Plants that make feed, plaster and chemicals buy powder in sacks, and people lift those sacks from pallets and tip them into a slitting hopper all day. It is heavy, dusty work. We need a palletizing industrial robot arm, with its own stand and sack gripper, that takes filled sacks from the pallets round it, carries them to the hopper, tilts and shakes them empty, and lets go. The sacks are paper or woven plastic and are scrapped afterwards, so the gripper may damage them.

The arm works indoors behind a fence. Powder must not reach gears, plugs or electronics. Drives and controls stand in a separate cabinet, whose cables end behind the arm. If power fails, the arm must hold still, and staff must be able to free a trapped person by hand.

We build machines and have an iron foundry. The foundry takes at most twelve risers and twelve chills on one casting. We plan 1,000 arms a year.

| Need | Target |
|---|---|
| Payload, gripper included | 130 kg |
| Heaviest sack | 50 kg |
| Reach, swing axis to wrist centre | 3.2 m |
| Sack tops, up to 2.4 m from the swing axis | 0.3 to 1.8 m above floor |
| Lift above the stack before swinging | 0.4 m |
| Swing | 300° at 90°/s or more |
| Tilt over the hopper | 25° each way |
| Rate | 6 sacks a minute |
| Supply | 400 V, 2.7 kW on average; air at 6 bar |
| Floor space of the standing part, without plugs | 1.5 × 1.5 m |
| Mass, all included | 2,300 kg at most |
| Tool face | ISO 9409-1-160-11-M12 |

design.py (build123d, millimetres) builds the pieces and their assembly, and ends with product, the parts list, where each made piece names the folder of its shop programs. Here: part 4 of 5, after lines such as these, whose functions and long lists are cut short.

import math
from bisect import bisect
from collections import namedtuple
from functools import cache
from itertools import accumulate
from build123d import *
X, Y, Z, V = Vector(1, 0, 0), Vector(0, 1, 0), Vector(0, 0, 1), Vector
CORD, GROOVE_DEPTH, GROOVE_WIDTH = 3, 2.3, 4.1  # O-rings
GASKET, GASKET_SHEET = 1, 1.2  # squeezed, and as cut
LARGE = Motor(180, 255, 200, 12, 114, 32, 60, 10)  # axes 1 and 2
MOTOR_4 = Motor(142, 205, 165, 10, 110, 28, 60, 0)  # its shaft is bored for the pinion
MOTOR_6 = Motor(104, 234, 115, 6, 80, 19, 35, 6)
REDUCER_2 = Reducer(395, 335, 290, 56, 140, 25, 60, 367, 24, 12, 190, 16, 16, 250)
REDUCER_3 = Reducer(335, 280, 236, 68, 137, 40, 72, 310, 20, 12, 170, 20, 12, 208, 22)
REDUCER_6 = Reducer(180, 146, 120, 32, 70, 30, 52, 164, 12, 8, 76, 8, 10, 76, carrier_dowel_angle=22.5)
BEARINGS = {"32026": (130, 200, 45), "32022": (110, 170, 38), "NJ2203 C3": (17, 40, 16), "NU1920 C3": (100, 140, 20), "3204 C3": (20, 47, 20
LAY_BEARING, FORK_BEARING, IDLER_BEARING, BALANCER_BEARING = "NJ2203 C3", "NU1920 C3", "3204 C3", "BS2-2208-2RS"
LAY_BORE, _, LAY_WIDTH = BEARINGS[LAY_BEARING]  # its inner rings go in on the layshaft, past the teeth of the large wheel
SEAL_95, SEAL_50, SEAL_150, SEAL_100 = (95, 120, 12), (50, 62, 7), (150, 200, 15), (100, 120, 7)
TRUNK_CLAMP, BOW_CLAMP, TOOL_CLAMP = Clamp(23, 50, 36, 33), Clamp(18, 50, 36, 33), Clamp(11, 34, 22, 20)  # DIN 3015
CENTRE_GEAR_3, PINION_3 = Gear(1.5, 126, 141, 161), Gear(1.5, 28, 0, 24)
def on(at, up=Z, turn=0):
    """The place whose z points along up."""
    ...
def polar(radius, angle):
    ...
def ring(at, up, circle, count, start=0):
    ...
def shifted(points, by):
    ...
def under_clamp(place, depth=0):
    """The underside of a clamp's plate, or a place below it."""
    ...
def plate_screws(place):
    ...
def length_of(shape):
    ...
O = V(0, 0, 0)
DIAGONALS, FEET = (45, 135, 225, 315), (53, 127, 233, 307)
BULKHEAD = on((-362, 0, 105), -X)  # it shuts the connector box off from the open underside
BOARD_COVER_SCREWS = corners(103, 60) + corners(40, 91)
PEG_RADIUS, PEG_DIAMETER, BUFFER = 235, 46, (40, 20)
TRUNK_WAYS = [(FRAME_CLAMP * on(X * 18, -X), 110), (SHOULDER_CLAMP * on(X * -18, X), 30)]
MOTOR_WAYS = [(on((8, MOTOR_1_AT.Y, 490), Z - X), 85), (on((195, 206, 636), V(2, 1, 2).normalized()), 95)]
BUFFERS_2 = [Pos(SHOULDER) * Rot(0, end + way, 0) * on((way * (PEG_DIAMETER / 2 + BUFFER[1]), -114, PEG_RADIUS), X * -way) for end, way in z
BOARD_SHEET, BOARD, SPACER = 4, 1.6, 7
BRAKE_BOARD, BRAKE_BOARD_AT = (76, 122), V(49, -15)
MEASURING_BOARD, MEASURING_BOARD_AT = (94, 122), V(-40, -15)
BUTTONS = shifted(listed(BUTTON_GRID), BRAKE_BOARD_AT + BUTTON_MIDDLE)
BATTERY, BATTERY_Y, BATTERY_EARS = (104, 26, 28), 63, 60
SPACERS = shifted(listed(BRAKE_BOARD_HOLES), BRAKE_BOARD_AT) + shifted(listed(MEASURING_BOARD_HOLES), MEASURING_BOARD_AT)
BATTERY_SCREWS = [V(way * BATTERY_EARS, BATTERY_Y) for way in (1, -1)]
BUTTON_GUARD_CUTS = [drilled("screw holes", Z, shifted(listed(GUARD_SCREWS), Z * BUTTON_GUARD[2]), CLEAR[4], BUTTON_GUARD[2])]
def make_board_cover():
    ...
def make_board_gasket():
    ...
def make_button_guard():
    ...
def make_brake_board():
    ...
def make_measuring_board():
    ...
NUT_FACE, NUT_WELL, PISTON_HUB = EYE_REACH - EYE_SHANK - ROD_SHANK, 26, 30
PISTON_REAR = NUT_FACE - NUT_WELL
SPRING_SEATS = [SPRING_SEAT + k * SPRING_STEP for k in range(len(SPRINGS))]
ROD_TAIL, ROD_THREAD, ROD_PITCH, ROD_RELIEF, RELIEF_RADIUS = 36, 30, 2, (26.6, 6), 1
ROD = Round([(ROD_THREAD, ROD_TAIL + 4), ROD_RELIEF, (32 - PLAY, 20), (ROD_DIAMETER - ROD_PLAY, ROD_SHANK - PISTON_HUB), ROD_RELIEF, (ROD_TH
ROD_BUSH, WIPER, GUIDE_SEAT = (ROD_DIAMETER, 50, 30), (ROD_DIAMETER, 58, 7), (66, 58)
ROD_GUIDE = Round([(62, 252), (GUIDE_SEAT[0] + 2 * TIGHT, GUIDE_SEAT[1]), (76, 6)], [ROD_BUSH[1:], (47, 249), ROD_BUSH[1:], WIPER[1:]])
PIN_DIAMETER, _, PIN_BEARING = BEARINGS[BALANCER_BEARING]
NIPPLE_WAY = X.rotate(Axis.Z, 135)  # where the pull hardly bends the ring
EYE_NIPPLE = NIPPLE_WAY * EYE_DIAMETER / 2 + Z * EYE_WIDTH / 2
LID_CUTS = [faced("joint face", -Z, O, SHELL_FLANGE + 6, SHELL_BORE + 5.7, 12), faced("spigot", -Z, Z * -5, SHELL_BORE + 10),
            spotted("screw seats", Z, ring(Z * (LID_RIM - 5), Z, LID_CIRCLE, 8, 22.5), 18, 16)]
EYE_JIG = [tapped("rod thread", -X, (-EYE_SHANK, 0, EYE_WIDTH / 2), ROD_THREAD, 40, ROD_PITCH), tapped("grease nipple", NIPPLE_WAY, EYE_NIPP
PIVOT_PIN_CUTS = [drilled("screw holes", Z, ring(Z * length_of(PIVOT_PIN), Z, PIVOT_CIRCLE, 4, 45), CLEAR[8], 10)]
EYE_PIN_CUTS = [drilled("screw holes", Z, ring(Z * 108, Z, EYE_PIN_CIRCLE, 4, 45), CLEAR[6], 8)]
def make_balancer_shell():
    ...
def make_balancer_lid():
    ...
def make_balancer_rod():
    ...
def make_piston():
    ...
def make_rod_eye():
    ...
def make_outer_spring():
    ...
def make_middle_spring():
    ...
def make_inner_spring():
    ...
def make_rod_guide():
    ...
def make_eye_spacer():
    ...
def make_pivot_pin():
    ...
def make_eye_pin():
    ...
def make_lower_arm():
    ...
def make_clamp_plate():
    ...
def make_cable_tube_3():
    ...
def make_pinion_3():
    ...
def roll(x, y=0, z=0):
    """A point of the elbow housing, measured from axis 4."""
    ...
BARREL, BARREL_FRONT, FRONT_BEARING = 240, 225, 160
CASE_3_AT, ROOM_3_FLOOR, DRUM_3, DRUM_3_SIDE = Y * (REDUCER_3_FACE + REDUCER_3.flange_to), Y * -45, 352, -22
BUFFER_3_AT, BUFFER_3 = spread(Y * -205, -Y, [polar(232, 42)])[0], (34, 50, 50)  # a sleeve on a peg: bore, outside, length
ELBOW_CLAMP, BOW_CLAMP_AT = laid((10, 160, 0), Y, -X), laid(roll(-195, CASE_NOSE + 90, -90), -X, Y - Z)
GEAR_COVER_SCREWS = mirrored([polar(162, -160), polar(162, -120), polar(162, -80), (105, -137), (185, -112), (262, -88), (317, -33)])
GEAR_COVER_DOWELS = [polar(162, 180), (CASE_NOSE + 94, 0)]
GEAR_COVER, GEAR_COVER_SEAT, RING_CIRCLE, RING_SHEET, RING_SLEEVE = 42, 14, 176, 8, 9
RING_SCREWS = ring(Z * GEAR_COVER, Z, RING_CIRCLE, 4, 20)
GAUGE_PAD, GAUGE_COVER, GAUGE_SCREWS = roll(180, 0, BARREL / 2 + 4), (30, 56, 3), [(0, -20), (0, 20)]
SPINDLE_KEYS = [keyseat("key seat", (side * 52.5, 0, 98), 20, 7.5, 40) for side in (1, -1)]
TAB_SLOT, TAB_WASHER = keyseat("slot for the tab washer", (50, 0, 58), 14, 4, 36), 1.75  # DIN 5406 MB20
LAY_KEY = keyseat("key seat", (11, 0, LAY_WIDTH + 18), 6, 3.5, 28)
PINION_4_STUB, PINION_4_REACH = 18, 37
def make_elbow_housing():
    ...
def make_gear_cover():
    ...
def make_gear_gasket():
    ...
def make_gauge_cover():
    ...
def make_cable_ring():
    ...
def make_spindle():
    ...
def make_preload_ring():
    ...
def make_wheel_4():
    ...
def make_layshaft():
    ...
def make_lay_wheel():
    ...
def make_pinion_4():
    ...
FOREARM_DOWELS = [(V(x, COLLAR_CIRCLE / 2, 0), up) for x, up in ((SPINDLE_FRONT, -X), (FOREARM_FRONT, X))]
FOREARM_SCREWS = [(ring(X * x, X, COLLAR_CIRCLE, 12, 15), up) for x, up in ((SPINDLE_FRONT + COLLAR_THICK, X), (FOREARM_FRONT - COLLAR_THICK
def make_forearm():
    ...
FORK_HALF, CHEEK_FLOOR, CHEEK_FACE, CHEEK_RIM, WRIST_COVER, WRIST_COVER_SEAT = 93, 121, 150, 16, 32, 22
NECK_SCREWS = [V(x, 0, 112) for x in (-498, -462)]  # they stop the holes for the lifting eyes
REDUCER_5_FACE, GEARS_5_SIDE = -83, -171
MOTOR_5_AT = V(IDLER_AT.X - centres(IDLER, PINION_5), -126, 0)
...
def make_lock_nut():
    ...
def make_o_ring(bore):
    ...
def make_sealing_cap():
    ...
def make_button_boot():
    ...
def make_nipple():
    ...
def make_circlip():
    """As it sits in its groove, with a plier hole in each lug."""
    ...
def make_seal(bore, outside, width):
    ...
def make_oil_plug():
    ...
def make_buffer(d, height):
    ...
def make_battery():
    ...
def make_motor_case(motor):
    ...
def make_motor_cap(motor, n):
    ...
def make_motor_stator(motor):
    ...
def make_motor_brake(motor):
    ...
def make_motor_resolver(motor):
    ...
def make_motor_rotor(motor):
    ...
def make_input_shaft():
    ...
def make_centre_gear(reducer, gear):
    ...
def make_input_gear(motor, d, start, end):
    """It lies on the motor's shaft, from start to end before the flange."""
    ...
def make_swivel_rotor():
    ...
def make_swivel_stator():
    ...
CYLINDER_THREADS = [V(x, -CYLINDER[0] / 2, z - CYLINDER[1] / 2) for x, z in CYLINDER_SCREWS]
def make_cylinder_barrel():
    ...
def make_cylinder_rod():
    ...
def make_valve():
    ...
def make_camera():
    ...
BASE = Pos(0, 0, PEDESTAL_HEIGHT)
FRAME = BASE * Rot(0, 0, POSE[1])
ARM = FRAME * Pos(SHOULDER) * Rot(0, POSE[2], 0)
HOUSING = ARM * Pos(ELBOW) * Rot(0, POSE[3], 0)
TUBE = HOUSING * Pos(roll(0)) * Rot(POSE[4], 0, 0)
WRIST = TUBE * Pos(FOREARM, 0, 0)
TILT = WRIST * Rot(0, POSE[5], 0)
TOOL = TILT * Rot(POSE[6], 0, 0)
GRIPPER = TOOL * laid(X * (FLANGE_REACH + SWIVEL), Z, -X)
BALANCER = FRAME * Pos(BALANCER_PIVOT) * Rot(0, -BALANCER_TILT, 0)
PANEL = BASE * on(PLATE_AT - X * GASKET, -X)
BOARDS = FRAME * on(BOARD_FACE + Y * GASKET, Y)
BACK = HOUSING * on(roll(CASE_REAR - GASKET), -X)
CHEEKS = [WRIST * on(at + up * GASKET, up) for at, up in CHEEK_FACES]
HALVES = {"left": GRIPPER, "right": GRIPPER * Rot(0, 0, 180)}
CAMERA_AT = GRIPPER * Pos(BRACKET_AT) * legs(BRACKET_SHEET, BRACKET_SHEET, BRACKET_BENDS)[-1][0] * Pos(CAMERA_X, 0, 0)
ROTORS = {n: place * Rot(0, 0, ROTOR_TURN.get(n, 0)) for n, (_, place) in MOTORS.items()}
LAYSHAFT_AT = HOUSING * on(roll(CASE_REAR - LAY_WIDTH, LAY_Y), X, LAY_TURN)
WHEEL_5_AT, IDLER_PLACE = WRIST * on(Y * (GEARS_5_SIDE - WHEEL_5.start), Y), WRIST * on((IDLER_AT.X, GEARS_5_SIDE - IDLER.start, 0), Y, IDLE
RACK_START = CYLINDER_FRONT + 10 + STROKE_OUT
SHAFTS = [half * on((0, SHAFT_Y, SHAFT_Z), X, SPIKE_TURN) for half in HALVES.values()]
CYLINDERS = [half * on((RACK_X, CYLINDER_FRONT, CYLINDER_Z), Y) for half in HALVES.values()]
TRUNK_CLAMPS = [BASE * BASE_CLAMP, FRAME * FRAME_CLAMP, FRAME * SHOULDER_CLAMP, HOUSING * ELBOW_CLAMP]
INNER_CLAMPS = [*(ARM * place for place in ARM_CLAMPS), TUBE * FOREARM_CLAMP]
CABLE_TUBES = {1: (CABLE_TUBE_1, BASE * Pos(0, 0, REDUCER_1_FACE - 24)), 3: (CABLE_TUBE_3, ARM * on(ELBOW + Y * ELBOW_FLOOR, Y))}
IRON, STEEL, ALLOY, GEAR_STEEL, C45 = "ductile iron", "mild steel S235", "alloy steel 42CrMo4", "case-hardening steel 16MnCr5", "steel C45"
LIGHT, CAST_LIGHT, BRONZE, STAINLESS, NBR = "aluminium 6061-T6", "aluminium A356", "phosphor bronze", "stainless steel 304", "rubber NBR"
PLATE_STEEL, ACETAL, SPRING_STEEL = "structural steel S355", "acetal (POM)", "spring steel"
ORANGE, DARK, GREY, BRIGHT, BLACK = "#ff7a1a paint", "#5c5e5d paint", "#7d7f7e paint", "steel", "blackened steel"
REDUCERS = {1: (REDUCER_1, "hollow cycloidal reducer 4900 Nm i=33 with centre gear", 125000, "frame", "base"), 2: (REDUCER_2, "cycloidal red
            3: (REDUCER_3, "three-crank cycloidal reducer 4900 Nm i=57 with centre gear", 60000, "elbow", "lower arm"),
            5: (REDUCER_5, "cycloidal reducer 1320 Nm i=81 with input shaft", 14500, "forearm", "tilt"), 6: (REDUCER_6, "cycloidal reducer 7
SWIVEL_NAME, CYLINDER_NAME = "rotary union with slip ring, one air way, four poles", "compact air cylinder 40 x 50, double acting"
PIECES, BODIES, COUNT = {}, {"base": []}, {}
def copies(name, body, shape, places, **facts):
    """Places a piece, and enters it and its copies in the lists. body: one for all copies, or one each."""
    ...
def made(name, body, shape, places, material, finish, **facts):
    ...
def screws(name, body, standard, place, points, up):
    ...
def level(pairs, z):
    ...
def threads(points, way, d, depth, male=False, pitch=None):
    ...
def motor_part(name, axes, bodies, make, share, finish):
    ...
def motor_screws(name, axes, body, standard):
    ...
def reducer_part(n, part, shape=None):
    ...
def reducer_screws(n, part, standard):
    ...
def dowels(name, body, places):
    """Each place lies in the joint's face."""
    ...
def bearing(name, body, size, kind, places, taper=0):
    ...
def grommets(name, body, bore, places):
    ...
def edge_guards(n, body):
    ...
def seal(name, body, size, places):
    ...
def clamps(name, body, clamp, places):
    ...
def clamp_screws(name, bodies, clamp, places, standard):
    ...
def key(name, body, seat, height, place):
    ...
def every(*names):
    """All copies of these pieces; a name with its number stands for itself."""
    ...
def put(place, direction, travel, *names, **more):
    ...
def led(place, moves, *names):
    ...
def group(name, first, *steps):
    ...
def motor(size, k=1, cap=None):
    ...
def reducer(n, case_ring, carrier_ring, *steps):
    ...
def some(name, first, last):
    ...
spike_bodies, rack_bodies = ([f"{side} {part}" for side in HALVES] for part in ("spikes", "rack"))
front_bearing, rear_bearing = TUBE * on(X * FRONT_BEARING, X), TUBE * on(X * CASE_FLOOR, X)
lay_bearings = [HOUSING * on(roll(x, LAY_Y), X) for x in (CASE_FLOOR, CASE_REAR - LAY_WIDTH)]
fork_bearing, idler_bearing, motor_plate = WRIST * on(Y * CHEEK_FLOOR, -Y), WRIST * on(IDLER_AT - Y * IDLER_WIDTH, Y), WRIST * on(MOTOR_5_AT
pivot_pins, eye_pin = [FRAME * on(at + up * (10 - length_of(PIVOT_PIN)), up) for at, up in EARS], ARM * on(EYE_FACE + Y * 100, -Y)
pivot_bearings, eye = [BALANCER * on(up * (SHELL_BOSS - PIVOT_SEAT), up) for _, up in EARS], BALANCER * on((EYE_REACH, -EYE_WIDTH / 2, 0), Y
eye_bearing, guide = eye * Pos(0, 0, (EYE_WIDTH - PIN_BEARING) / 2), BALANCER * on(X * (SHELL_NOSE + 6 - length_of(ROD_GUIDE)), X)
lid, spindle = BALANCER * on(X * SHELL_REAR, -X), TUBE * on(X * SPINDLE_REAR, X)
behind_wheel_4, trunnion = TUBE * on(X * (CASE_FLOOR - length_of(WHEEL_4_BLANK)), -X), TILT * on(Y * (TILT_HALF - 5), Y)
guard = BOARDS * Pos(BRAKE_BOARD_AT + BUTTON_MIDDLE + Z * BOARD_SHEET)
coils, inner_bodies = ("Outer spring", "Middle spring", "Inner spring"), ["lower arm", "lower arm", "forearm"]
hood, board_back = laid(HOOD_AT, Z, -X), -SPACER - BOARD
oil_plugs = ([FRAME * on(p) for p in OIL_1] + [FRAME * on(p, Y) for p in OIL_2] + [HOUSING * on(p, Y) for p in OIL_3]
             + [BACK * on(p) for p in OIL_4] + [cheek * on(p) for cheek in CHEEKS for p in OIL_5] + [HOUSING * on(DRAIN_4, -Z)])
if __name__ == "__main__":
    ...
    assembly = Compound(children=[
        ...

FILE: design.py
        *grommets("Trunk grommet", ["frame", "frame", "base"], TRUNK_CLAMP.bore, [*(FRAME * mouth for mouth, _ in TRUNK_WAYS), BASE * BULKHEAD]),  # Trunk grommet
        *grommets("Motor grommet", "frame", 12, [FRAME * mouth for mouth, _ in MOTOR_WAYS]),  # Motor grommet
        *reducer_part(2, "case"),  # Reducer 2 case

        *reducer_part(2, "bearing"),  # Reducer 2 bearing
        *reducer_part(2, "carrier"),  # Reducer 2 carrier
        *reducer_part(2, "input gear", make_input_gear(LARGE, REDUCER_2.bore - 1, 20, 110)),  # Reducer 2 input gear
        *reducer_screws(2, "case", "ISO4762 M12x55"),  # Case 2 screw
        *reducer_screws(2, "carrier", "ISO4762 M16x55"),  # Carrier 2 screw
        *copies("Shoulder buffer", "frame", make_buffer(*BUFFER), [FRAME * p for p in BUFFERS_2], bought="polyurethane buffer 40 x 20 with M8 stud", material="TPU", finish="black rubber", grams=50, threads=threads([O], -Z, 8, 13, True)),  # Shoulder buffer
        *made("Board gasket", "frame", make_board_gasket(), BOARDS * Pos(0, 0, -GASKET), NBR, "black rubber"),  # Board gasket
        *made("Board cover", "frame", make_board_cover(), BOARDS, STEEL, ORANGE),  # Board cover
        *screws("Board cover screw", "frame", "ISO7380 M6x16", BOARDS, level(BOARD_COVER_SCREWS, BOARD_SHEET), Z),  # Board cover screw
        *copies("Button boot", "frame", make_button_boot(), [BOARDS * Pos(p) for p in BUTTONS], bought="sealing boot for a push button, hole 12", material="silicone rubber", finish="black rubber", grams=1),  # Button boot
        *made("Button guard", "frame", make_button_guard(), guard, LIGHT, ORANGE),  # Button guard
        *screws("Guard screw", "frame", "ISO7380 M4x16", guard, BUTTON_GUARD_CUTS[0].at, Z),  # Guard screw
        *made("Brake board", "frame", make_brake_board(), BOARDS * Pos(BRAKE_BOARD_AT + Z * board_back), "FR4", "green"),  # Brake board
        *made("Measuring board", "frame", make_measuring_board(), BOARDS * Pos(MEASURING_BOARD_AT - Z * SPACER) * Rot(0, 180, 0), "FR4", "green"),  # Measuring board
        *copies("Board spacer", "frame", make_ring(3.2, 6, SPACER), [BOARDS * Pos(p) for p in shifted(SPACERS, Z * -SPACER)], bought="spacer sleeve 3.2 x 6 x 7", material="brass", finish="brass", grams=1),  # Board spacer
        *screws("Board screw", "frame", "ISO4762 M3x12", BOARDS, shifted(SPACERS, Z * board_back), -Z),  # Board screw
        *copies("Battery", "frame", make_battery(), BOARDS * Pos(0, BATTERY_Y), bought="primary lithium battery pack 7.2 V with fuse and lead", material="ABS", finish="blue plastic", grams=130),  # Battery
        *screws("Battery screw", "frame", "ISO4762 M3x6", BOARDS, shifted(BATTERY_SCREWS, Z * -2.4), -Z),  # Battery screw
        *clamps("Trunk clamp", ["base", "frame", "frame", "elbow"], TRUNK_CLAMP, TRUNK_CLAMPS),  # Trunk clamp
        *clamp_screws("Trunk clamp screw", ["base", "frame", "frame", "elbow"], TRUNK_CLAMP, TRUNK_CLAMPS, "ISO4762 M6x45"),  # Trunk clamp screw
        *copies("Oil plug", ["frame"] * 3 + ["elbow"] * 4 + ["forearm"] * 4 + ["elbow"], make_oil_plug(), oil_plugs, bought="screw plug DIN 908 M16x1.5 with seal", material="steel", finish=ORANGE, grams=20, threads=threads([O], -Z, 16, 8, True, 1.5)),  # Oil plug

        *made("Balancer shell", "balancer", make_balancer_shell(), BALANCER, IRON, ORANGE),  # Balancer shell
        *made("Balancer lid", "balancer", make_balancer_lid(), lid, IRON, ORANGE),  # Balancer lid
        *screws("Lid screw", "balancer", "ISO4762 M10x30", lid, LID_CUTS[-1].at, Z),  # Lid screw
        *made("Rod guide", "balancer", make_rod_guide(), guide, C45, BLACK),  # Rod guide
        *copies("Rod bush", "balancer", make_ring(*ROD_BUSH), [guide, guide * Pos(0, 0, length_of(ROD_GUIDE) - WIPER[2] - ROD_BUSH[2])],
                bought="PTFE-lined dry bush ISO 3547 %d x %d x %d" % ROD_BUSH, material="steel", finish="bronze", grams=85),  # Rod bush
        *copies("Wiper", "balancer", make_seal(WIPER[0] - 0.4, *WIPER[1:]), guide * Pos(0, 0, length_of(ROD_GUIDE) - WIPER[2]), bought="rod wiper %d x %d x %d" % WIPER, material=NBR, finish="black rubber", grams=15),  # Wiper
        *bearing("Pivot bearing inner", "frame", BALANCER_BEARING, "sealed spherical roller", pivot_bearings),  # Pivot bearing inner
        *bearing("Pivot bearing outer", "balancer", BALANCER_BEARING, "sealed spherical roller", pivot_bearings),  # Pivot bearing outer
        *made("Outer spring", "balancer", make_outer_spring(), BALANCER * on(X * SPRING_SEATS[0], -X), SPRING_STEEL, BLACK),  # Outer spring
        *made("Middle spring", "balancer", make_middle_spring(), BALANCER * on(X * SPRING_SEATS[1], -X), SPRING_STEEL, BLACK),  # Middle spring
        *made("Inner spring", "balancer", make_inner_spring(), BALANCER * on(X * SPRING_SEATS[2], -X), SPRING_STEEL, BLACK),  # Inner spring
        *made("Balancer rod", "piston", make_balancer_rod(), BALANCER * on(X * (NUT_FACE - ROD_TAIL), X), ALLOY, "chrome",
              threads=threads([O], Z, *ROD.outside[0], True, ROD_PITCH) + threads([Z * length_of(ROD)], -Z, *ROD.outside[-1], True, ROD_PITCH)),  # Balancer rod
        *made("Piston", "piston", make_piston(), BALANCER * on(X * PISTON_REAR, X), C45, BLACK),  # Piston
        *copies("Piston nut", "piston", make_nut(), BALANCER * on(X * NUT_FACE, -X), bought="prevailing-torque nut M30x2, class 10", material="steel", finish="zinc steel", grams=230,
                threads=threads([O], Z, ROD_THREAD, 32, pitch=ROD_PITCH)),  # Piston nut
        *made("Rod eye", "piston", make_rod_eye(), eye, PLATE_STEEL, "zinc steel", threads=threads(EYE_JIG[0].at, X, ROD_THREAD, 36, pitch=ROD_PITCH)),  # Rod eye
        *bearing("Eye bearing inner", "lower arm", BALANCER_BEARING, "sealed spherical roller", eye_bearing),  # Eye bearing inner
        *bearing("Eye bearing outer", "piston", BALANCER_BEARING, "sealed spherical roller", eye_bearing),  # Eye bearing outer
        *copies("Grease nipple", "piston", make_nipple(), eye * on(EYE_NIPPLE, NIPPLE_WAY), bought="grease nipple DIN 71412 A M6", material="steel", finish="zinc steel", grams=3, threads=threads([O], -Z, 6, 5, True)),  # Grease nipple
        *made("Eye spacer", "lower arm", make_eye_spacer(), [eye_bearing * on(O, -Z), eye_bearing * on(Z * PIN_BEARING)], C45, BLACK),  # Eye spacer
        *made("Pivot pin", "frame", make_pivot_pin(), pivot_pins, ALLOY, ORANGE),  # Pivot pin
        *screws("Pivot pin screw", "frame", "ISO4762 M8x25", pivot_pins, PIVOT_PIN_CUTS[0].at, Z),  # Pivot pin screw
        *made("Eye pin", "lower arm", make_eye_pin(), eye_pin, ALLOY, ORANGE),  # Eye pin
        *screws("Eye pin screw", "lower arm", "ISO4762 M6x20", eye_pin, EYE_PIN_CUTS[0].at, Z),  # Eye pin screw

        *made("Lower arm", "lower arm", make_lower_arm(), ARM, IRON, ORANGE),  # Lower arm
        *clamps("Arm clamp", "lower arm", TRUNK_CLAMP, INNER_CLAMPS[:2]),  # Arm clamp
        *clamp_screws("Inner clamp screw", inner_bodies, TRUNK_CLAMP, INNER_CLAMPS, "ISO4762 M6x45"),  # Inner clamp screw
        *made("Clamp plate", inner_bodies, make_clamp_plate(), [under_clamp(place) for place in INNER_CLAMPS], STEEL, "zinc steel"),  # Clamp plate
        *screws("Clamp plate screw", [b for b in inner_bodies for _ in range(2)], "ISO4762 M6x45", INNER_CLAMPS, plate_screws(Location()), -Z),  # Clamp plate screw
        *made("Cable tube 3", "lower arm", make_cable_tube_3(), CABLE_TUBES[3][1], C45, BLACK),  # Cable tube 3
        *edge_guards(3, "lower arm"),  # Edge guard 3
        *reducer_part(3, "case"),  # Reducer 3 case
        *reducer_part(3, "bearing"),  # Reducer 3 bearing
        *reducer_part(3, "carrier"),  # Reducer 3 carrier
        *reducer_part(3, "input gear", make_centre_gear(REDUCER_3, CENTRE_GEAR_3)),  # Reducer 3 input gear
        *reducer_screws(3, "case", "ISO4762 M12x50"),  # Case 3 screw
        *reducer_screws(3, "carrier", "ISO4762 M12x45"),  # Carrier 3 screw
        *made("Pinion 3", "rotor 3", make_pinion_3(), ROTORS[3] * Pos(0, 0, -56), GEAR_STEEL, BRIGHT),  # Pinion 3
        *seal("Seal 50", "elbow", SEAL_50, HOUSING * on(ROOM_3_FLOOR + Y * SEAL_50[2], -Y)),  # Seal 50

        *made("Elbow housing", "elbow", make_elbow_housing(), HOUSING, IRON, ORANGE),  # Elbow housing
        *copies("Elbow buffer", "elbow", make_ring(*BUFFER_3), HOUSING * on(BUFFER_3_AT, -Y), bought="polyurethane sleeve %d x %d x %d" % BUFFER_3, material="TPU", finish="#ff7a1a plastic", grams=65),  # Elbow buffer
        *motor_part("Elbow motor case", (3,), "elbow", make_motor_case, 0.2, ORANGE),  # Elbow motor case
        *motor_part("Elbow motor stator", (3,), "elbow", make_motor_stator, 0.38, "copper"),  # Elbow motor stator
        *motor_part("Elbow motor rotor", (3,), "rotor 3", make_motor_rotor, 0.24, BRIGHT),  # Elbow motor rotor
        *motor_part("Elbow motor brake", (3,), "elbow", make_motor_brake, 0.14, BLACK),  # Elbow motor brake
        *motor_part("Elbow motor resolver", (3,), "elbow", make_motor_resolver, 0.01, "brass"),  # Elbow motor resolver
        *motor_part("Elbow motor cap", (3,), "elbow", make_motor_cap, 0.03, ORANGE),  # Elbow motor cap
        *motor_screws("Elbow motor screw", (3,), "elbow", "ISO4762 M10x30"),  # Elbow motor screw
        *motor_part("Roll motor case", (4,), "elbow", make_motor_case, 0.2, ORANGE),  # Roll motor case
        *motor_part("Roll motor stator", (4,), "elbow", make_motor_stator, 0.38, "copper"),  # Roll motor stator
        *motor_part("Roll motor rotor", (4,), "rotor 4", make_motor_rotor, 0.24, BRIGHT),  # Roll motor rotor
        *motor_part("Roll motor brake", (4,), "elbow", make_motor_brake, 0.14, BLACK),  # Roll motor brake
        *motor_part("Roll motor resolver", (4,), "elbow", make_motor_resolver, 0.01, "brass"),  # Roll motor resolver
        *motor_part("Roll motor cap", (4,), "elbow", make_motor_cap, 0.03, ORANGE),  # Roll motor cap
        *motor_screws("Roll motor screw", (4,), "elbow", "ISO4762 M10x30"),  # Roll motor screw
        *made("Spindle", "forearm", make_spindle(), spindle, IRON, ORANGE, threads=threads([Z * 54], Z, 100, 19, True, 2)),  # Spindle
        *bearing("Front bearing inner", "forearm", "32026", "taper roller", front_bearing, 12),  # Front bearing inner
        *bearing("Front bearing outer", "elbow", "32026", "taper roller", front_bearing, 12),  # Front bearing outer
        *bearing("Rear bearing inner", "forearm", "32022", "taper roller", rear_bearing, -10),  # Rear bearing inner
        *bearing("Rear bearing outer", "elbow", "32022", "taper roller", rear_bearing, -10),  # Rear bearing outer
        *seal("Seal 150", "elbow", SEAL_150, HOUSING * on(roll(BARREL_FRONT - 2), -X)),  # Seal 150
        *key("Spindle key", "forearm", SPINDLE_KEYS[0], 12, [spindle, spindle * Rot(0, 0, 180)]),  # Spindle key
        *made("Preload ring", "forearm", make_preload_ring(), rear_bearing * Pos(0, 0, BEARINGS["32022"][2]), C45, BRIGHT),  # Preload ring
        *made("Wheel 4", "forearm", make_wheel_4(), behind_wheel_4 * on(O, -Z), GEAR_STEEL, BRIGHT),  # Wheel 4
        *copies("Tab washer", "forearm", make_tab_washer(), behind_wheel_4, bought="tab washer MB20", material="steel", finish=BRIGHT, grams=90),  # Tab washer
        *copies("Lock nut", "forearm", make_lock_nut(), behind_wheel_4 * Pos(0, 0, TAB_WASHER), bought="lock nut KM20 M100x2", material="steel", finish=BRIGHT, grams=700, threads=threads([O], Z, 100, 18, pitch=2)),  # Lock nut
        *made("Layshaft", "layshaft", make_layshaft(), LAYSHAFT_AT, GEAR_STEEL, BRIGHT),  # Layshaft
        *key("Layshaft key", "layshaft", LAY_KEY, 6, LAYSHAFT_AT),  # Layshaft key
        *made("Lay wheel", "layshaft", make_lay_wheel(), LAYSHAFT_AT * Pos(0, 0, LAY_WIDTH), GEAR_STEEL, BRIGHT),  # Lay wheel
        *bearing("Lay bearing inner", "layshaft", LAY_BEARING, "cylindrical roller", lay_bearings),  # Lay bearing inner
        *bearing("Lay bearing outer", "elbow", LAY_BEARING, "cylindrical roller", lay_bearings),  # Lay bearing outer
        *made("Pinion 4", "rotor 4", make_pinion_4(), ROTORS[4] * Pos(0, 0, -MOTOR_4.reach - PINION_4_REACH), GEAR_STEEL, BRIGHT),  # Pinion 4
        *made("Gear gasket", "elbow", make_gear_gasket(), BACK * Pos(0, 0, -GASKET), NBR, "black rubber"),  # Gear gasket
        *made("Gear cover", "elbow", make_gear_cover(), BACK, CAST_LIGHT, ORANGE),  # Gear cover
        *copies("Cover dowel", "elbow", make_dowel(8, 20), [BACK * Pos(p) for p in level(GEAR_COVER_DOWELS, -13)], bought="ISO2338 8x20"),  # Cover dowel
        *screws("Gear cover screw", "elbow", "ISO4762 M8x30", BACK, level(GEAR_COVER_SCREWS, GEAR_COVER_SEAT), Z),  # Gear cover screw
        *made("Cable ring", "elbow", make_cable_ring(), BACK * Pos(0, 0, GEAR_COVER), ACETAL, "#303030 plastic"),  # Cable ring
        *copies("Ring sleeve", "elbow", make_ring(6.2, RING_SLEEVE, RING_SHEET), [BACK * on(p) for p in RING_SCREWS], bought="spacer sleeve 6.2 x 9 x 8", material="steel", finish=BLACK, grams=2),  # Ring sleeve
        *screws("Cable ring screw", "elbow", "ISO7380 M6x20", BACK, shifted(RING_SCREWS, Z * RING_SHEET), Z),  # Cable ring screw
        *made("Gauge cover", "elbow", make_gauge_cover(), HOUSING * on(GAUGE_PAD), STEEL, BLACK),  # Gauge cover
        *screws("Gauge cover screw", "elbow", "ISO7380 M4x10", HOUSING * on(GAUGE_PAD), level(GAUGE_SCREWS, GAUGE_COVER[2]), Z),  # Gauge cover screw
        *clamps("Bow clamp", "elbow", BOW_CLAMP, HOUSING * BOW_CLAMP_AT),  # Bow clamp
        *clamp_screws("Bow clamp screw", ["elbow"], BOW_CLAMP, HOUSING * BOW_CLAMP_AT, "ISO4762 M6x45"),  # Bow clamp screw

        *made("Forearm", "forearm", make_forearm(), TUBE, IRON, ORANGE),  # Forearm
        *screws("Spindle screw", "forearm", "ISO4762 M10x40", TUBE, *FOREARM_SCREWS[0]),  # Spindle screw
        *screws("Wrist screw", "forearm", "ISO4762 M10x40", TUBE, *FOREARM_SCREWS[1]),  # Wrist screw
        *dowels("Flange dowel", "forearm", [TUBE * on(at, up) for at, up in FOREARM_DOWELS]),  # Flange dowel
        *clamps("Forearm clamp", "forearm", BOW_CLAMP, INNER_CLAMPS[2]),  # Forearm clamp
        *made("Wrist housing", "forearm", make_wrist_housing(), WRIST, IRON, ORANGE),  # Wrist housing
        *copies("Neck screw", "forearm", make_screw("ISO7380 M10x16"), [WRIST * on(p) for p in NECK_SCREWS], bought="ISO7380 M10x16", finish=BLACK),  # Neck screw
        *reducer_part(5, "case"),  # Reducer 5 case
        *reducer_part(5, "bearing"),  # Reducer 5 bearing
        *reducer_part(5, "carrier"),  # Reducer 5 carrier
        *reducer_part(5, "input gear", make_input_shaft()),  # Reducer 5 input gear
        *reducer_screws(5, "case", "ISO4762 M8x35"),  # Case 5 screw
        *reducer_screws(5, "carrier", "ISO4762 M10x80"),  # Carrier 5 screw
        *made("Motor plate", "forearm", make_motor_plate(), motor_plate, LIGHT, "aluminium"),  # Motor plate
        *copies("O-ring 147", "forearm", make_o_ring(MOTOR_PLATE_RING), motor_plate * Pos(0, 0, MOTOR_SPIGOT[1] / 2), bought=f"ORING {MOTOR_PLATE_RING}x{CORD}"),  # O-ring 147
        *screws("Motor plate screw", "forearm", "ISO4762 M6x25", motor_plate, MOTOR_PLATE_CUTS[0].at, Z),  # Motor plate screw
        *motor_part("Bend motor case", (5,), "forearm", make_motor_case, 0.28, "black paint"),  # Bend motor case
        *motor_part("Bend motor stator", (5,), "forearm", make_motor_stator, 0.38, "copper"),  # Bend motor stator
        *motor_part("Bend motor rotor", (5,), "rotor 5", make_motor_rotor, 0.16, BRIGHT),  # Bend motor rotor
        *motor_part("Bend motor brake", (5,), "forearm", make_motor_brake, 0.13, BLACK),  # Bend motor brake
        *motor_part("Bend motor resolver", (5,), "forearm", make_motor_resolver, 0.02, "brass"),  # Bend motor resolver
        *motor_part("Bend motor cap", (5,), "forearm", make_motor_cap, 0.03, "black paint"),  # Bend motor cap
        *motor_screws("Bend motor screw", (5,), "forearm", "ISO4762 M8x30"),  # Bend motor screw
        *made("Pinion 5", "rotor 5", make_pinion_5(), ROTORS[5] * Pos(0, 0, GEARS_5_SIDE - 1 - MOTOR_5_AT.Y), GEAR_STEEL, BRIGHT),  # Pinion 5
        *made("Idler", "idler", make_idler(), IDLER_PLACE, GEAR_STEEL, BRIGHT),  # Idler
        *bearing("Idler bearing inner", "forearm", IDLER_BEARING, "double-row ball", idler_bearing),  # Idler bearing inner
        *bearing("Idler bearing outer", "idler", IDLER_BEARING, "double-row ball", idler_bearing),  # Idler bearing outer
        *copies("Idler circlip", "idler", make_circlip(), IDLER_PLACE * Pos(CIRCLIP_AT), bought="circlip DIN 472 47 x 1.75", material=SPRING_STEEL, finish=BLACK, grams=7, flexible=True),  # Idler circlip
        *made("Idler pin", "forearm", make_idler_pin(), idler_bearing * Pos(0, 0, -IDLER_PIN.outside[0][1]), ALLOY, BLACK),  # Idler pin
        *made("Wheel 5", "input 5", make_wheel_5(), WHEEL_5_AT, GEAR_STEEL, BRIGHT),  # Wheel 5
        *made("Trunnion", "tilt", make_trunnion(), trunnion, ALLOY, BLACK),  # Trunnion
        *screws("Trunnion screw", "tilt", "ISO4762 M8x50", trunnion, TRUNNION_CUTS[0].at, Z),  # Trunnion screw
        *bearing("Fork bearing inner", "tilt", FORK_BEARING, "cylindrical roller", fork_bearing),  # Fork bearing inner
        *bearing("Fork bearing outer", "forearm", FORK_BEARING, "cylindrical roller", fork_bearing),  # Fork bearing outer
        *seal("Seal 100", "forearm", SEAL_100, WRIST * on(Y * (FORK_HALF + 0.5), Y)),  # Seal 100
        *made("Wrist gasket", "forearm", make_wrist_gasket(), [cheek * Pos(0, 0, -GASKET) for cheek in CHEEKS], NBR, "black rubber"),  # Wrist gasket
        *made("Wrist cover", "forearm", make_wrist_cover(), CHEEKS, CAST_LIGHT, ORANGE),  # Wrist cover
        *screws("Wrist cover screw", "forearm", "ISO4762 M6x35", CHEEKS, level(WRIST_COVER_SCREWS, WRIST_COVER_SEAT), Z),  # Wrist cover screw

        *made("Tilt housing", "tilt", make_tilt_housing(), TILT, IRON, ORANGE),  # Tilt housing
        *reducer_part(6, "case"),  # Reducer 6 case
        *reducer_part(6, "bearing"),  # Reducer 6 bearing
        *reducer_part(6, "carrier"),  # Reducer 6 carrier
        *reducer_part(6, "input gear", make_input_gear(MOTOR_6, REDUCER_6.bore - 1, 8, 60)),  # Reducer 6 input gear
        *reducer_screws(6, "case", "ISO4762 M8x35"),  # Case 6 screw
        *reducer_screws(6, "carrier", "ISO4762 M10x30"),  # Carrier 6 screw
        *motor_part("Turn motor case", (6,), "tilt", make_motor_case, 0.2, "#a31612 paint"),  # Turn motor case
        *motor_part("Turn motor stator", (6,), "tilt", make_motor_stator, 0.38, "copper"),  # Turn motor stator
        *motor_part("Turn motor rotor", (6,), "rotor 6", make_motor_rotor, 0.24, BRIGHT),  # Turn motor rotor
        *motor_part("Turn motor brake", (6,), "tilt", make_motor_brake, 0.13, BLACK),  # Turn motor brake
        *motor_part("Turn motor resolver", (6,), "tilt", make_motor_resolver, 0.02, "brass"),  # Turn motor resolver
        *motor_part("Turn motor cap", (6,), "tilt", make_motor_cap, 0.03, "black paint"),  # Turn motor cap
        *motor_screws("Turn motor screw", (6,), "tilt", "ISO4762 M6x25"),  # Turn motor screw
        *made("Tool flange", "flange", make_tool_flange(), TOOL * on(X * (REDUCER_6_FACE - 5), X), ALLOY, BLACK),  # Tool flange
        *copies("Sealing cap", "flange", make_sealing_cap(), TOOL * on(X * (REDUCER_6_FACE + 10), X), bought="sealing cap VK 30 x 8", material=NBR, finish="black rubber", grams=10),  # Sealing cap
        *clamps("Tool line clamp", "tilt", TOOL_CLAMP, TILT * TILT_CLAMP),  # Tool line clamp
        *clamp_screws("Tool line clamp screw", ["tilt"], TOOL_CLAMP, TILT * TILT_CLAMP, "ISO4762 M6x35"),  # Tool line clamp screw
        *copies("Swivel stator", "tilt", make_swivel_stator(), TILT, bought=SWIVEL_NAME, material="aluminium", finish=GREY, grams=1100),  # Swivel stator
        *copies("Swivel rotor", "flange", make_swivel_rotor(), GRIPPER, bought=SWIVEL_NAME, material="aluminium", finish=GREY, grams=2900),  # Swivel rotor
        *screws("Swivel screw", "tilt", "ISO4762 M8x20", TILT, [SWIVEL_ARM + Z * 7], Z),  # Swivel screw

        *made("Head plate", "flange", make_head_plate(), GRIPPER * Pos(0, 0, -HEAD_PLATE[2]), LIGHT, GREY),  # Head plate
        *screws("Tool screw", "flange", "ISO4762 M12x70", GRIPPER, ring(Z * -HEAD_PLATE[2], Z, TOOL_CIRCLE, 6), -Z),  # Tool screw
        *made("Camera bracket", "flange", make_camera_bracket(), GRIPPER * Pos(BRACKET_AT), PLATE_STEEL, GREY),  # Camera bracket
        *screws("Bracket screw", "flange", "ISO4762 M8x16", GRIPPER * Pos(BRACKET_AT), BRACKET_SCREWS, -Z),  # Bracket screw
        *copies("Camera", "flange", make_camera(), CAMERA_AT, bought="3D camera 24 V 8 W with CAN", material="aluminium", finish=GREY, grams=450, threads=threads([X * -40, X * 40], -Z, 5, 12)),  # Camera
        *screws("Camera screw", "flange", "ISO4762 M5x16", CAMERA_AT, [(x, 0, BRACKET_SHEET) for x in (-40, 40)], Z),  # Camera screw
        *made("Round post", "flange", make_round_post(), [GRIPPER * Pos(p) for p in level(ROUND_POSTS, TIER_Z + TIER_PLATE[2])], LIGHT, GREY),  # Round post
        *screws("Head screw", "flange", "ISO4762 M10x30", GRIPPER, ROUND_POSTS, Z),  # Head screw
        *made("Tier plate", "flange", make_tier_plate(), GRIPPER * Pos(0, 0, TIER_Z), LIGHT, GREY),  # Tier plate
        *screws("Round post screw", "flange", "ISO4762 M10x30", GRIPPER, level(ROUND_POSTS, TIER_Z), -Z),  # Round post screw
        *made("Square post", "flange", make_square_post(), [GRIPPER * Pos(p) for p in level(SQUARE_POSTS, DECK_Z + DECK_PLATE[2])], LIGHT, GREY),  # Square post
        *screws("Tier screw", "flange", "ISO4762 M10x30", GRIPPER, level(SQUARE_POSTS, TIER_Z + TIER_PLATE[2]), Z),  # Tier screw
        *made("Deck plate", "flange", make_deck_plate(), GRIPPER * Pos(0, 0, DECK_Z), LIGHT, GREY),  # Deck plate
        *screws("Square post screw", "flange", "ISO4762 M10x30", GRIPPER, level(SQUARE_POSTS, DECK_Z), -Z),  # Square post screw
        *made("End plate", "flange", make_end_plate(), [half * on((END_X - END_PLATE[2] / 2, 0, SOLE_Z), X) for half in HALVES.values()], LIGHT, GREY),  # End plate
        *screws("Deck screw", "flange", "ISO4762 M6x25", GRIPPER, level(DECK_SCREWS[1], DECK_Z + DECK_PLATE[2]), Z),  # Deck screw
        *made("Sole plate", "flange", make_sole_plate(), GRIPPER * Pos(0, 0, SOLE_Z - SOLE_SHEET), LIGHT, GREY),  # Sole plate
        *screws("Sole screw", "flange", "ISO7380 M6x16", GRIPPER, level(END_SCREWS + SPINE_SCREWS, SOLE_Z - SOLE_SHEET), -Z),  # Sole screw
        *made("Spine", "flange", make_spine(), GRIPPER * Pos(0, 0, SOLE_Z), LIGHT, GREY),  # Spine
        *screws("Spine screw", "flange", "ISO4762 M6x30", list(HALVES.values()), [(DECK_PLATE[0] / 2, 0, SOLE_Z + SPINE[2] / 2)], X),  # Spine screw
        *made("Shaft bush", "flange", make_shaft_bush(), [half * on((DECK_PLATE[0] / 2, y, SHAFT_Z), -X) for half in HALVES.values() for y in (SHAFT_Y, -SHAFT_Y)], BRONZE, "bronze"),  # Shaft bush

        *made("Spike shaft", spike_bodies, make_spike_shaft(), [shaft * Pos(0, 0, SHAFT_START) for shaft in SHAFTS], STAINLESS, "stainless steel"),  # Spike shaft
        *made("Spike", [b for b in spike_bodies for _ in SPIKES_X], make_spike(), [shaft * on(Z * x, -Z) for shaft in SHAFTS for x in SPIKES_X], STAINLESS, "stainless steel"),  # Spike
        *screws("Spike screw", [b for b in spike_bodies for _ in SPIKES_X], "ISO4026 M6x8", SHAFTS, [(0, -SPIKE_WIRE / 2 - 8, x) for x in SPIKES_X], -Y),  # Spike screw
        *made("Spike pinion", spike_bodies, make_spike_pinion(), [shaft * Pos(0, 0, RACK_X - 10) for shaft in SHAFTS], C45, BLACK),  # Spike pinion
        *copies("Cross pin", spike_bodies, make_dowel(6, 40), [shaft * on((-20, 0, RACK_X - 10 + CROSS_PIN), X) for shaft in SHAFTS], bought="ISO2338 6x40"),  # Cross pin
        *made("Rack", rack_bodies, make_rack(), [half * on((RACK_X, RACK_START, RACK_BACK - RACK[1] / 2), Y) for half in HALVES.values()], C45, BLACK),  # Rack
        *made("Rack guide", "flange", make_rack_guide(), [half * Pos(RACK_X, SHAFT_Y, DECK_Z - GUIDE_HEIGHT) for half in HALVES.values()], ACETAL, "grey plastic"),  # Rack guide
        *made("Cylinder block", "flange", make_cylinder_block(), [half * Pos(RACK_X, CYLINDER_MIDDLE, DECK_Z - CYLINDER_BLOCK) for half in HALVES.values()], LIGHT, GREY),  # Cylinder block
        *copies("Cylinder barrel", "flange", make_cylinder_barrel(), CYLINDERS, bought=CYLINDER_NAME, material="aluminium", finish=GREY, grams=480, threads=threads(CYLINDER_THREADS, Y, 6, 14)),  # Cylinder barrel
        *copies("Cylinder rod", rack_bodies, make_cylinder_rod(), [p * Pos(0, 0, STROKE_OUT) for p in CYLINDERS], bought=CYLINDER_NAME, material="steel", finish="chrome", grams=180, threads=threads([Z * 10], Z, 8, 14, True)),  # Cylinder rod
        *screws("Cylinder screw", "flange", "ISO4762 M6x45", GRIPPER, level(DECK_SCREWS[0], DECK_Z + DECK_PLATE[2]), Z),  # Cylinder screw
        *copies("Valve terminal", "flange", make_valve(), GRIPPER * Pos(0, 0, DECK_Z + DECK_PLATE[2]), bought="valve terminal, two bistable 5/2 valves, 24 V 3 W, CAN", material="aluminium", finish=GREY, grams=600),  # Valve terminal
        *screws("Valve screw", "flange", "ISO4762 M5x16", GRIPPER, level(VALVE_SCREWS, DECK_Z + DECK_PLATE[2] + 8), Z),  # Valve screw
    ])

    # The pedestal has fillet welds at both plates, and two butt welds in its wall.
    # Screws of reducers, gears and links are of grade 12.9; all screws and the rod eye go in with thread locker, which also seals them.
    welded = [(plate, wall) for plate in ("Floor plate-1", "Top plate-1") for wall in every("Pedestal wall")] + [every("Pedestal wall")]
    # Seals, dowels and the cap are drawn at their nominal size, without their interference
    pressed = [
        *[(pin, "Top plate-1") for pin in every("Base dowel")], ("Cable tube 1-1", "Base-1"), ("Stop pin-1", "Base-1"), ("Seal 95-1", "Frame-1"),
        ("Pinion 1-1", "Large motor rotor-1"), ("Pinion 3-1", "Elbow motor rotor-1"), ("Pinion 4-1", "Roll motor rotor-1"),
        ("Reducer 2 input gear-1", "Large motor rotor-2"), ("Pinion 5-1", "Bend motor rotor-1"), ("Wheel 5-1", "Reducer 5 input gear-1"), ("Reducer 6 input gear-1", "Turn motor rotor-1"),
        *[(part, "Balancer shell-1") for part in every("Rod guide", "Pivot bearing outer")], *[(part, "Rod guide-1") for part in every("Rod bush", "Wiper")],
        *zip(every("Pivot bearing inner"), every("Pivot pin")), ("Eye bearing outer-1", "Rod eye-1"), ("Cable tube 3-1", "Lower arm-1"),
        *[(guard, f"Cable tube {n}-1") for n in CABLE_TUBES for guard in every(f"Edge guard {n}")], *[(pin, "Forearm-1") for pin in every("Flange dowel")],
        *[(pin, f"Reducer {n} {part.lower()}-1") for part in ("Case", "Carrier") for pin, n in zip(every(f"{part} dowel"), REDUCERS)],
        *[(part, "Elbow housing-1") for part in every("Seal 50", "Seal 150", "Front bearing outer", "Rear bearing outer", "Lay bearing outer-1", "Cover dowel", "Elbow buffer")],
        ("Seal 95-2", "Gear cover-1"), ("Lay bearing outer-2", "Gear cover-1"), *[(part, "Spindle-1") for part in every("Front bearing inner", "Rear bearing inner", "Wheel 4")],
        *[(part, "Layshaft-1") for part in every("Lay bearing inner", "Lay wheel")],
        *[(part, "Wrist housing-1") for part in every("Fork bearing outer", "Seal 100", "Idler pin")],
        ("Idler bearing outer-1", "Idler-1"), ("Idler bearing inner-1", "Idler pin-1"),
        ("Fork bearing inner-1", "Trunnion-1"), ("Sealing cap-1", "Tool flange-1"), *[(part, "Base-1") for part in every("Drain plug", "Trunk grommet-3")],
        *[(grommet, "Frame-1") for grommet in every("Trunk grommet-1", "Trunk grommet-2", "Motor grommet")], *[(boot, "Board cover-1") for boot in every("Button boot")],
        *[(f"Shaft bush-{k + 1}", f"End plate-{k // 2 + 1}") for k in range(4)], *zip(every("Cross pin"), every("Spike shaft"))]

    # Pinions and wheels are shrunk to their shafts. The balancer is closed under a press. The gear cases are filled with oil last.
    order = [
        {"put": ["Floor plate-1"]}, put(BASE, Z, 50, "Pedestal wall-1"), put(BASE, Z, 700, "Pedestal wall-2"), put(BASE, Z, 50, "Top plate"),
        put(BASE, Z, 60, "Anchor"), put(BASE, -X, 60, "Cable hood"), put(BASE, -X, 30, "Hood screw"), put(BASE, Z, 50, "Base dowel"),
        group("base", "Base", put(BASE, Z, 60, "Cable tube 1"), put(BASE, Z, 60, "Stop pin"), put(BASE, -Z, 190, "Edge guard 1-1"),
              put(BASE, Z, 150, "Drain plug", "Earth washer-2"), put(BASE, Z, 150, "Earth screw-2")),
        reducer(1, "O-ring 435", "O-ring 140-1"),
        group("swing unit", "Frame", put(FRAME, -Z, 120, "Seal 95-1"), put(FRAME, -Z, 120, "@reducer 1"), put(FRAME, -Z, 80, "Case 1 screw"),
              put(BASE, -Z, 260, "@base"), put(BASE, -Z, 240, "Carrier 1 screw"), put(BASE, Z, 20, "Edge guard 1-2")),
        put(BASE, Z, 80, "@swing unit"),
        *[led(BASE, [Z * 110, polar(300, a)], *some(name, 2 * k + 1, 2 * k + 2)) for name in ("Base washer", "Base bolt") for k, a in enumerate(DIAGONALS)],
        group("panel", "Connector plate", put(PANEL, Z, 30, "Power socket", "Signal socket", "Tool socket", "Air inlet"), put(PANEL, Z, 90, "Socket screw"), put(PANEL, -Z, 20, "Earth washer-1"), put(PANEL, -Z, 20, "Earth screw-1")),
        put(PANEL, Z, 30, "Plate gasket"), put(PANEL, Z, 50, "@panel"), put(PANEL, Z, 40, "Connector plate screw"),
        group("motor 1", ", ".join(motor("Large", 1, "Swing")), put(FRAME, -Z, 80, "Pinion 1", "O-ring 120-1")), put(FRAME, Z, 90, "@motor 1"), put(FRAME, Z, 260, *some("Large motor screw", 1, 4)),
        reducer(2, "O-ring 330", "O-ring 85-2"), put(FRAME, -Y, 110, "@reducer 2"), put(FRAME, -Y, 70, "Case 2 screw"), put(FRAME, Y, 250, "Oil plug-3"),
        group("motor 2", ", ".join(motor("Large", 2, "Shoulder")), put(FRAME, -Y, 80, "O-ring 120-2")), put(FRAME, Y, 200, "@motor 2"), put(FRAME, Y, 260, *some("Large motor screw", 5, 8)),
        put(FRAME, Z, 20, "Oil plug-1"), put(FRAME, Y, 250, "Oil plug-2"),
        *[put(FRAME * place, Z, 15, f"Shoulder buffer-{k + 1}") for k, place in enumerate(BUFFERS_2)],
        group("lower arm", "Lower arm", put(ARM, Y, 50, "Cable tube 3"), put(ARM, -Y, 160, "Edge guard 3-1")),
        put(ARM, -Y, 120, "@lower arm"), put(ARM, -Y, 220, "Carrier 2 screw"),
        group("piston", "Balancer rod", put(BALANCER, -X, 70, "Piston"), put(BALANCER, -X, 40, "Piston nut")),
        group("eye", "Rod eye", put(eye, Z, 50, "Eye bearing inner", "Eye bearing outer"), put(eye, NIPPLE_WAY, 20, "Grease nipple"), put(eye, -Z, 20, "Eye spacer-1"), put(eye, Z, 20, "Eye spacer-2")),
        group("guide", "Rod guide", put(guide, -Z, 40, "Rod bush-1"), put(guide, Z, 50, "Rod bush-2"), put(guide, Z, 20, "Wiper")),
        group("balancer", "Balancer shell", put(BALANCER, X, 330, "@guide"),
              *[put(place, Z, 40, f"Pivot bearing inner-{k}", f"Pivot bearing outer-{k}") for k, place in enumerate(pivot_bearings, 1)],
              put(BALANCER, -X, 550, *coils), put(BALANCER, -X, 630, "@piston"), put(BALANCER, X, 50, "@eye"),
              put(BALANCER, -X, 30, "Balancer lid"), put(BALANCER, -X, 50, "Lid screw")),
        put(BALANCER, -X, 620, "@balancer"), put(FRAME, Y, 80, "Pivot pin-1"), put(FRAME, -Y, 80, "Pivot pin-2"),
        put(FRAME, Y, 40, *some("Pivot pin screw", 1, 4)), put(FRAME, -Y, 40, *some("Pivot pin screw", 5, 8)), put(ARM, -Y, 120, "Eye pin"), put(ARM, -Y, 40, "Eye pin screw"),
        group("layshaft", "Layshaft", put(LAYSHAFT_AT, X, 20, "Layshaft key"), put(TUBE, -X, 60, "Lay wheel"),
              put(TUBE, X, 30, "Lay bearing inner-1"), put(TUBE, -X, 30, "Lay bearing inner-2")),
        group("gear cover", "Gear cover", put(BACK, -Z, 40, "Seal 95-2"), put(BACK, -Z, 30, "Lay bearing outer-2"),
              put(BACK, Z, 20, "Cable ring"), put(BACK, Z, 20, "Ring sleeve"), put(BACK, Z, 30, "Cable ring screw", *some("Oil plug", 6, 7))),
        group("motor 3", ", ".join(motor("Elbow")), put(HOUSING, -Y, 70, "Pinion 3", "O-ring 120-3")),
        group("motor 4", ", ".join(motor("Roll")), put(HOUSING, -X, 70, "Pinion 4", "O-ring 120-4")),
        reducer(3, "O-ring 275", "O-ring 85-3"),
        group("elbow", "Elbow housing", put(HOUSING, X, 80, "Front bearing inner", "Front bearing outer"), put(HOUSING, X, 30, "Seal 150"), put(HOUSING, X, 540, "Spindle"),
              put(HOUSING, -X, 170, "Preload ring"), put(HOUSING, -X, 170, "Rear bearing inner", "Rear bearing outer"), put(HOUSING, -X, 140, "Lay bearing outer-1"),
              led(TUBE, [Y * 15, X * -130], "Spindle key-1"), led(TUBE, [Y * -15, X * -130], "Spindle key-2"), put(HOUSING, -X, 130, "Wheel 4"),
              led(TUBE, [X * -24, Y * 1.8, X * -60], "Tab washer"), put(HOUSING, -X, 90, "Lock nut"),
              put(HOUSING, -X, 120, "@layshaft"), put(HOUSING, X, 110, "@motor 4"), put(HOUSING, X, 250, "Roll motor screw"),
              put(HOUSING, -X, 30, "Cover dowel"), put(HOUSING, -X, 60, "Gear gasket"), put(HOUSING, -X, 60, "@gear cover"), put(HOUSING, -X, 70, "Gear cover screw"),
              put(HOUSING, Z, 20, "Gauge cover"), put(HOUSING, Z, 20, "Gauge cover screw"), put(HOUSING, -Z, 20, "Oil plug-12"),
              put(HOUSING, -Y, 120, "Seal 50"), put(HOUSING, -Y, 220, "@reducer 3"), put(HOUSING, -Y, 70, "Case 3 screw"), put(HOUSING, -Y, 60, "Elbow buffer"),
              put(HOUSING, Y, 380, "@motor 3"), put(HOUSING, Y, 380, "Elbow motor screw"), put(HOUSING, Y, 30, *some("Oil plug", 4, 5))),
        put(HOUSING, Y, 200, "@elbow"), put(ARM, -Y, 200, "Carrier 3 screw"), put(ARM, Y, 230, "Edge guard 3-2"),
        group("forearm", "Forearm", put(TUBE, -X, 20, "Flange dowel-1"), put(TUBE, X, 20, "Flange dowel-2")),
        put(TUBE, X, 40, "@forearm"), led(TUBE, [X * 45, Z * 200], *some("Spindle screw", 1, 6)), led(TUBE, [X * 45, Z * -200], *some("Spindle screw", 7, 12)),
        # The harness is drawn in here; split grommets and clamps are closed round it
        led(BASE, [X * -36, Z * 150], "Trunk grommet-3"), put(BASE, Z, 150, "Trunk clamp-1"), put(BASE, Z, 150, *some("Trunk clamp screw", 1, 2)),
        led(FRAME, [(66, 0, 66), (35, 30, -60), (50, 0, -30), (0, 260, 0)], "Trunk grommet-1"), led(FRAME, [(0, 80, 0), (-100, 60, 20), (0, 240, 0)], "Trunk grommet-2"),
        *[put(FRAME * mouth, Z, 30, f"Motor grommet-{k}") for k, (mouth, _) in enumerate(MOTOR_WAYS, 1)],
        put(FRAME, Z - X, 400, "Trunk clamp-2"), put(FRAME, Z - X, 400, *some("Trunk clamp screw", 3, 4)),
        put(FRAME, -Y, 60, "Trunk clamp-3"), put(FRAME, Z, 60, *some("Trunk clamp screw", 5, 6)),
        *[group(f"clamp {k}", f"Clamp plate-{k}", put(place, Z, 40, clamp), put(place, Z, 60, *some("Inner clamp screw", 2 * k - 1, 2 * k)))
          for k, (place, clamp) in enumerate(zip(INNER_CLAMPS, every("Arm clamp", "Forearm clamp")), 1)],
        led(ARM, [(0, 45, 0), (-100, 0, -430), (0, -200, 0)], "@clamp 1"), led(ARM, [(0, 25, 0), (-55, 0, 410), (0, -200, 0)], "@clamp 2"), put(ARM, -Y, 100, *some("Clamp plate screw", 1, 4)),
        put(HOUSING, -X, 60, "Trunk clamp-4"), put(HOUSING, -X, 60, *some("Trunk clamp screw", 7, 8)), put(HOUSING, Y - Z, 30, "Bow clamp"), put(HOUSING, Y - Z, 60, "Bow clamp screw"),
        put(TUBE, X, 240, "@clamp 3"), put(TUBE, -Z, 100, *some("Clamp plate screw", 5, 6)),
        group("motor 5", ", ".join(motor("Bend")), put(WRIST, -Y, 60, "Pinion 5", "O-ring 100")),
        group("drive 5", "Motor plate", put(WRIST, Y, 20, "O-ring 147"), put(WRIST, Y, 60, "@motor 5"), put(WRIST, Y, 220, "Bend motor screw")),
        group("idler", "Idler", put(WRIST, -Y, 40, "Idler bearing inner", "Idler bearing outer"), put(WRIST, -Y, 20, "Idler circlip")),
        reducer(5, "O-ring 181", "O-ring 140-2"),
        group("motor 6", ", ".join(motor("Turn")), put(TILT, X, 50, "O-ring 85-1")),
        reducer(6, "O-ring 141", "O-ring 40", put(TILT, -X, 50, "@motor 6"), put(TILT, -X, 260, "Turn motor screw")),
        group("tilt", "Tilt housing", put(TILT, X, 290, "@reducer 6"), put(TILT, X, 70, "Case 6 screw"), put(TILT, X, 20, "Tool flange"), put(TILT, X, 60, "Carrier 6 screw", "Sealing cap")),
        group("trunnion", "Trunnion", put(WRIST, -Y, 50, "Fork bearing inner")),
        group("wrist", "Wrist housing", put(WRIST, Y, 70, "Seal 100"), put(WRIST, Y, 60, "Fork bearing outer"), put(WRIST, X, 240, "@tilt"),
              put(WRIST, -Y, 100, "@reducer 5"), put(WRIST, -Y, 100, "Case 5 screw", "Carrier 5 screw"), put(WRIST, Y, 80, "@trunnion"), put(WRIST, Y, 80, "Trunnion screw"),
              put(WRIST, -Y, 280, "@drive 5"), put(WRIST, -Y, 60, "Motor plate screw", "Wheel 5"), put(WRIST, -Y, 50, "@idler"), put(WRIST, -Y, 70, "Idler pin")),
        put(WRIST, X, 60, "@wrist"), led(TUBE, [X * -45, Z * 200], *some("Wrist screw", 1, 6)), led(TUBE, [X * -45, Z * -200], *some("Wrist screw", 7, 12)), put(WRIST, Z, 30, "Neck screw"),
        put(TILT, X, 130, "Swivel stator", "Swivel rotor"), put(TILT, Z, 30, "Swivel screw"), put(TILT, Z, 30, "Tool line clamp"), put(TILT, Z, 50, "Tool line clamp screw"),
        *[step for k, cheek in enumerate(CHEEKS, 1) for step in (
            put(cheek, Z, 30, f"Wrist gasket-{k}"), put(cheek, Z, 40, f"Wrist cover-{k}"),
            put(cheek, Z, 50, *some("Wrist cover screw", 12 * k - 11, 12 * k), *some("Oil plug", 6 + 2 * k, 7 + 2 * k)))],
        group("boards", "Board cover", put(BOARDS, Z, 20, "Button boot"), put(BOARDS, Z, 20, "Button guard"), put(BOARDS, Z, 30, "Guard screw"),
              put(BOARDS, -Z, 20, "Board spacer"), put(BOARDS, -Z, 30, "Brake board", "Measuring board", "Battery"), put(BOARDS, -Z, 40, "Board screw", "Battery screw")),
        put(BOARDS, Z, 30, "Board gasket"), put(BOARDS, Z, 60, "@boards"), put(BOARDS, Z, 30, "Board cover screw"),
        put(BASE, Z, 30, "Base gasket"), put(BASE, Z, 30, "Base cover"), put(BASE, Z, 30, "Base cover screw"),
        group("gripper head", "Head plate", put(GRIPPER, -Z, 20, "Round post", "Camera bracket"), put(GRIPPER, Z, 40, "Head screw"), put(GRIPPER, -Z, 30, "Bracket screw", "Camera"), put(GRIPPER, Z, 20, "Camera screw")),
        put(GRIPPER, -Z, 40, "@gripper head"), put(GRIPPER, -Z, 200, "Tool screw"), put(GRIPPER, -Z, 30, "Tier plate"), put(GRIPPER, -Z, 40, "Round post screw"),
        *[group(f"spike shaft {k}", f"Spike shaft-{k}", put(shaft, Z, 260, f"Spike pinion-{k}"), put(shaft, X, 50, f"Cross pin-{k}")) for k, shaft in enumerate(SHAFTS, 1)],
        *[group(f"cylinder {k}", f"Cylinder barrel-{k}, Cylinder rod-{k}", put(place, Z, 30, f"Rack-{k}")) for k, place in enumerate(CYLINDERS, 1)],
        *[group(f"end {k}", f"End plate-{k}", put(half, -X, 30, *some("Shaft bush", 2 * k - 1, 2 * k))) for k, half in enumerate(HALVES.values(), 1)],
        group("gripper", "Deck plate", put(GRIPPER, Z, 20, "Square post", "Valve terminal"), put(GRIPPER, Z, 80, "Valve screw"),
              put(GRIPPER, -Z, 40, "Square post screw", "Cylinder block", "Rack guide"), put(GRIPPER, -Z, 40, "@cylinder 1"), put(GRIPPER, -Z, 40, "@cylinder 2"),
              put(GRIPPER, Z, 60, "Cylinder screw"), put(GRIPPER, -Z, 60, "@spike shaft 1"), put(GRIPPER, -Z, 60, "@spike shaft 2"),
              put(GRIPPER, X, 40, "@end 1"), put(GRIPPER, -X, 40, "@end 2"), put(GRIPPER, Z, 40, "Deck screw"), put(GRIPPER, -Z, 90, "Spine"),
              put(GRIPPER, X, 40, "Spine screw-1"), put(GRIPPER, -X, 40, "Spine screw-2"), put(GRIPPER, -Z, 90, "Sole plate"), put(GRIPPER, -Z, 30, "Sole screw"),
              *[step for k, shaft in enumerate(SHAFTS, 1) for step in (
                  put(shaft, X, 110, *some("Spike", 4 * k - 3, 4 * k)), led(shaft, [Y * -50, Z * 20, Y * -60], *some("Spike screw", 4 * k - 3, 4 * k)))]),
        put(GRIPPER, -Z, 60, "@gripper"), put(GRIPPER, Z, 40, "Tier screw")]

    def working(swing, shoulder, elbow, spikes):
        """A pose with the gripper level and square to the pallets."""
        return {"axis 1": swing, "axis 2": shoulder, "axis 3": elbow, "axis 4": 0, "axis 5": -shoulder - elbow, "axis 6": -swing * 2 / 3, **{name: spikes for name in rack_bodies}}

    drawn_in, shut = -STROKE_OUT, STROKE - STROKE_OUT
    product = {
        "name": "Six-axis palletizing arm, 130 kg, 3.2 m, with pedestal and sack gripper",
        "yearly": 1000,
        "pieces": PIECES,
        "bodies": BODIES,
        "joins": [[*pair, "weld"] for pair in welded] + [[*pair, "press"] for pair in pressed],
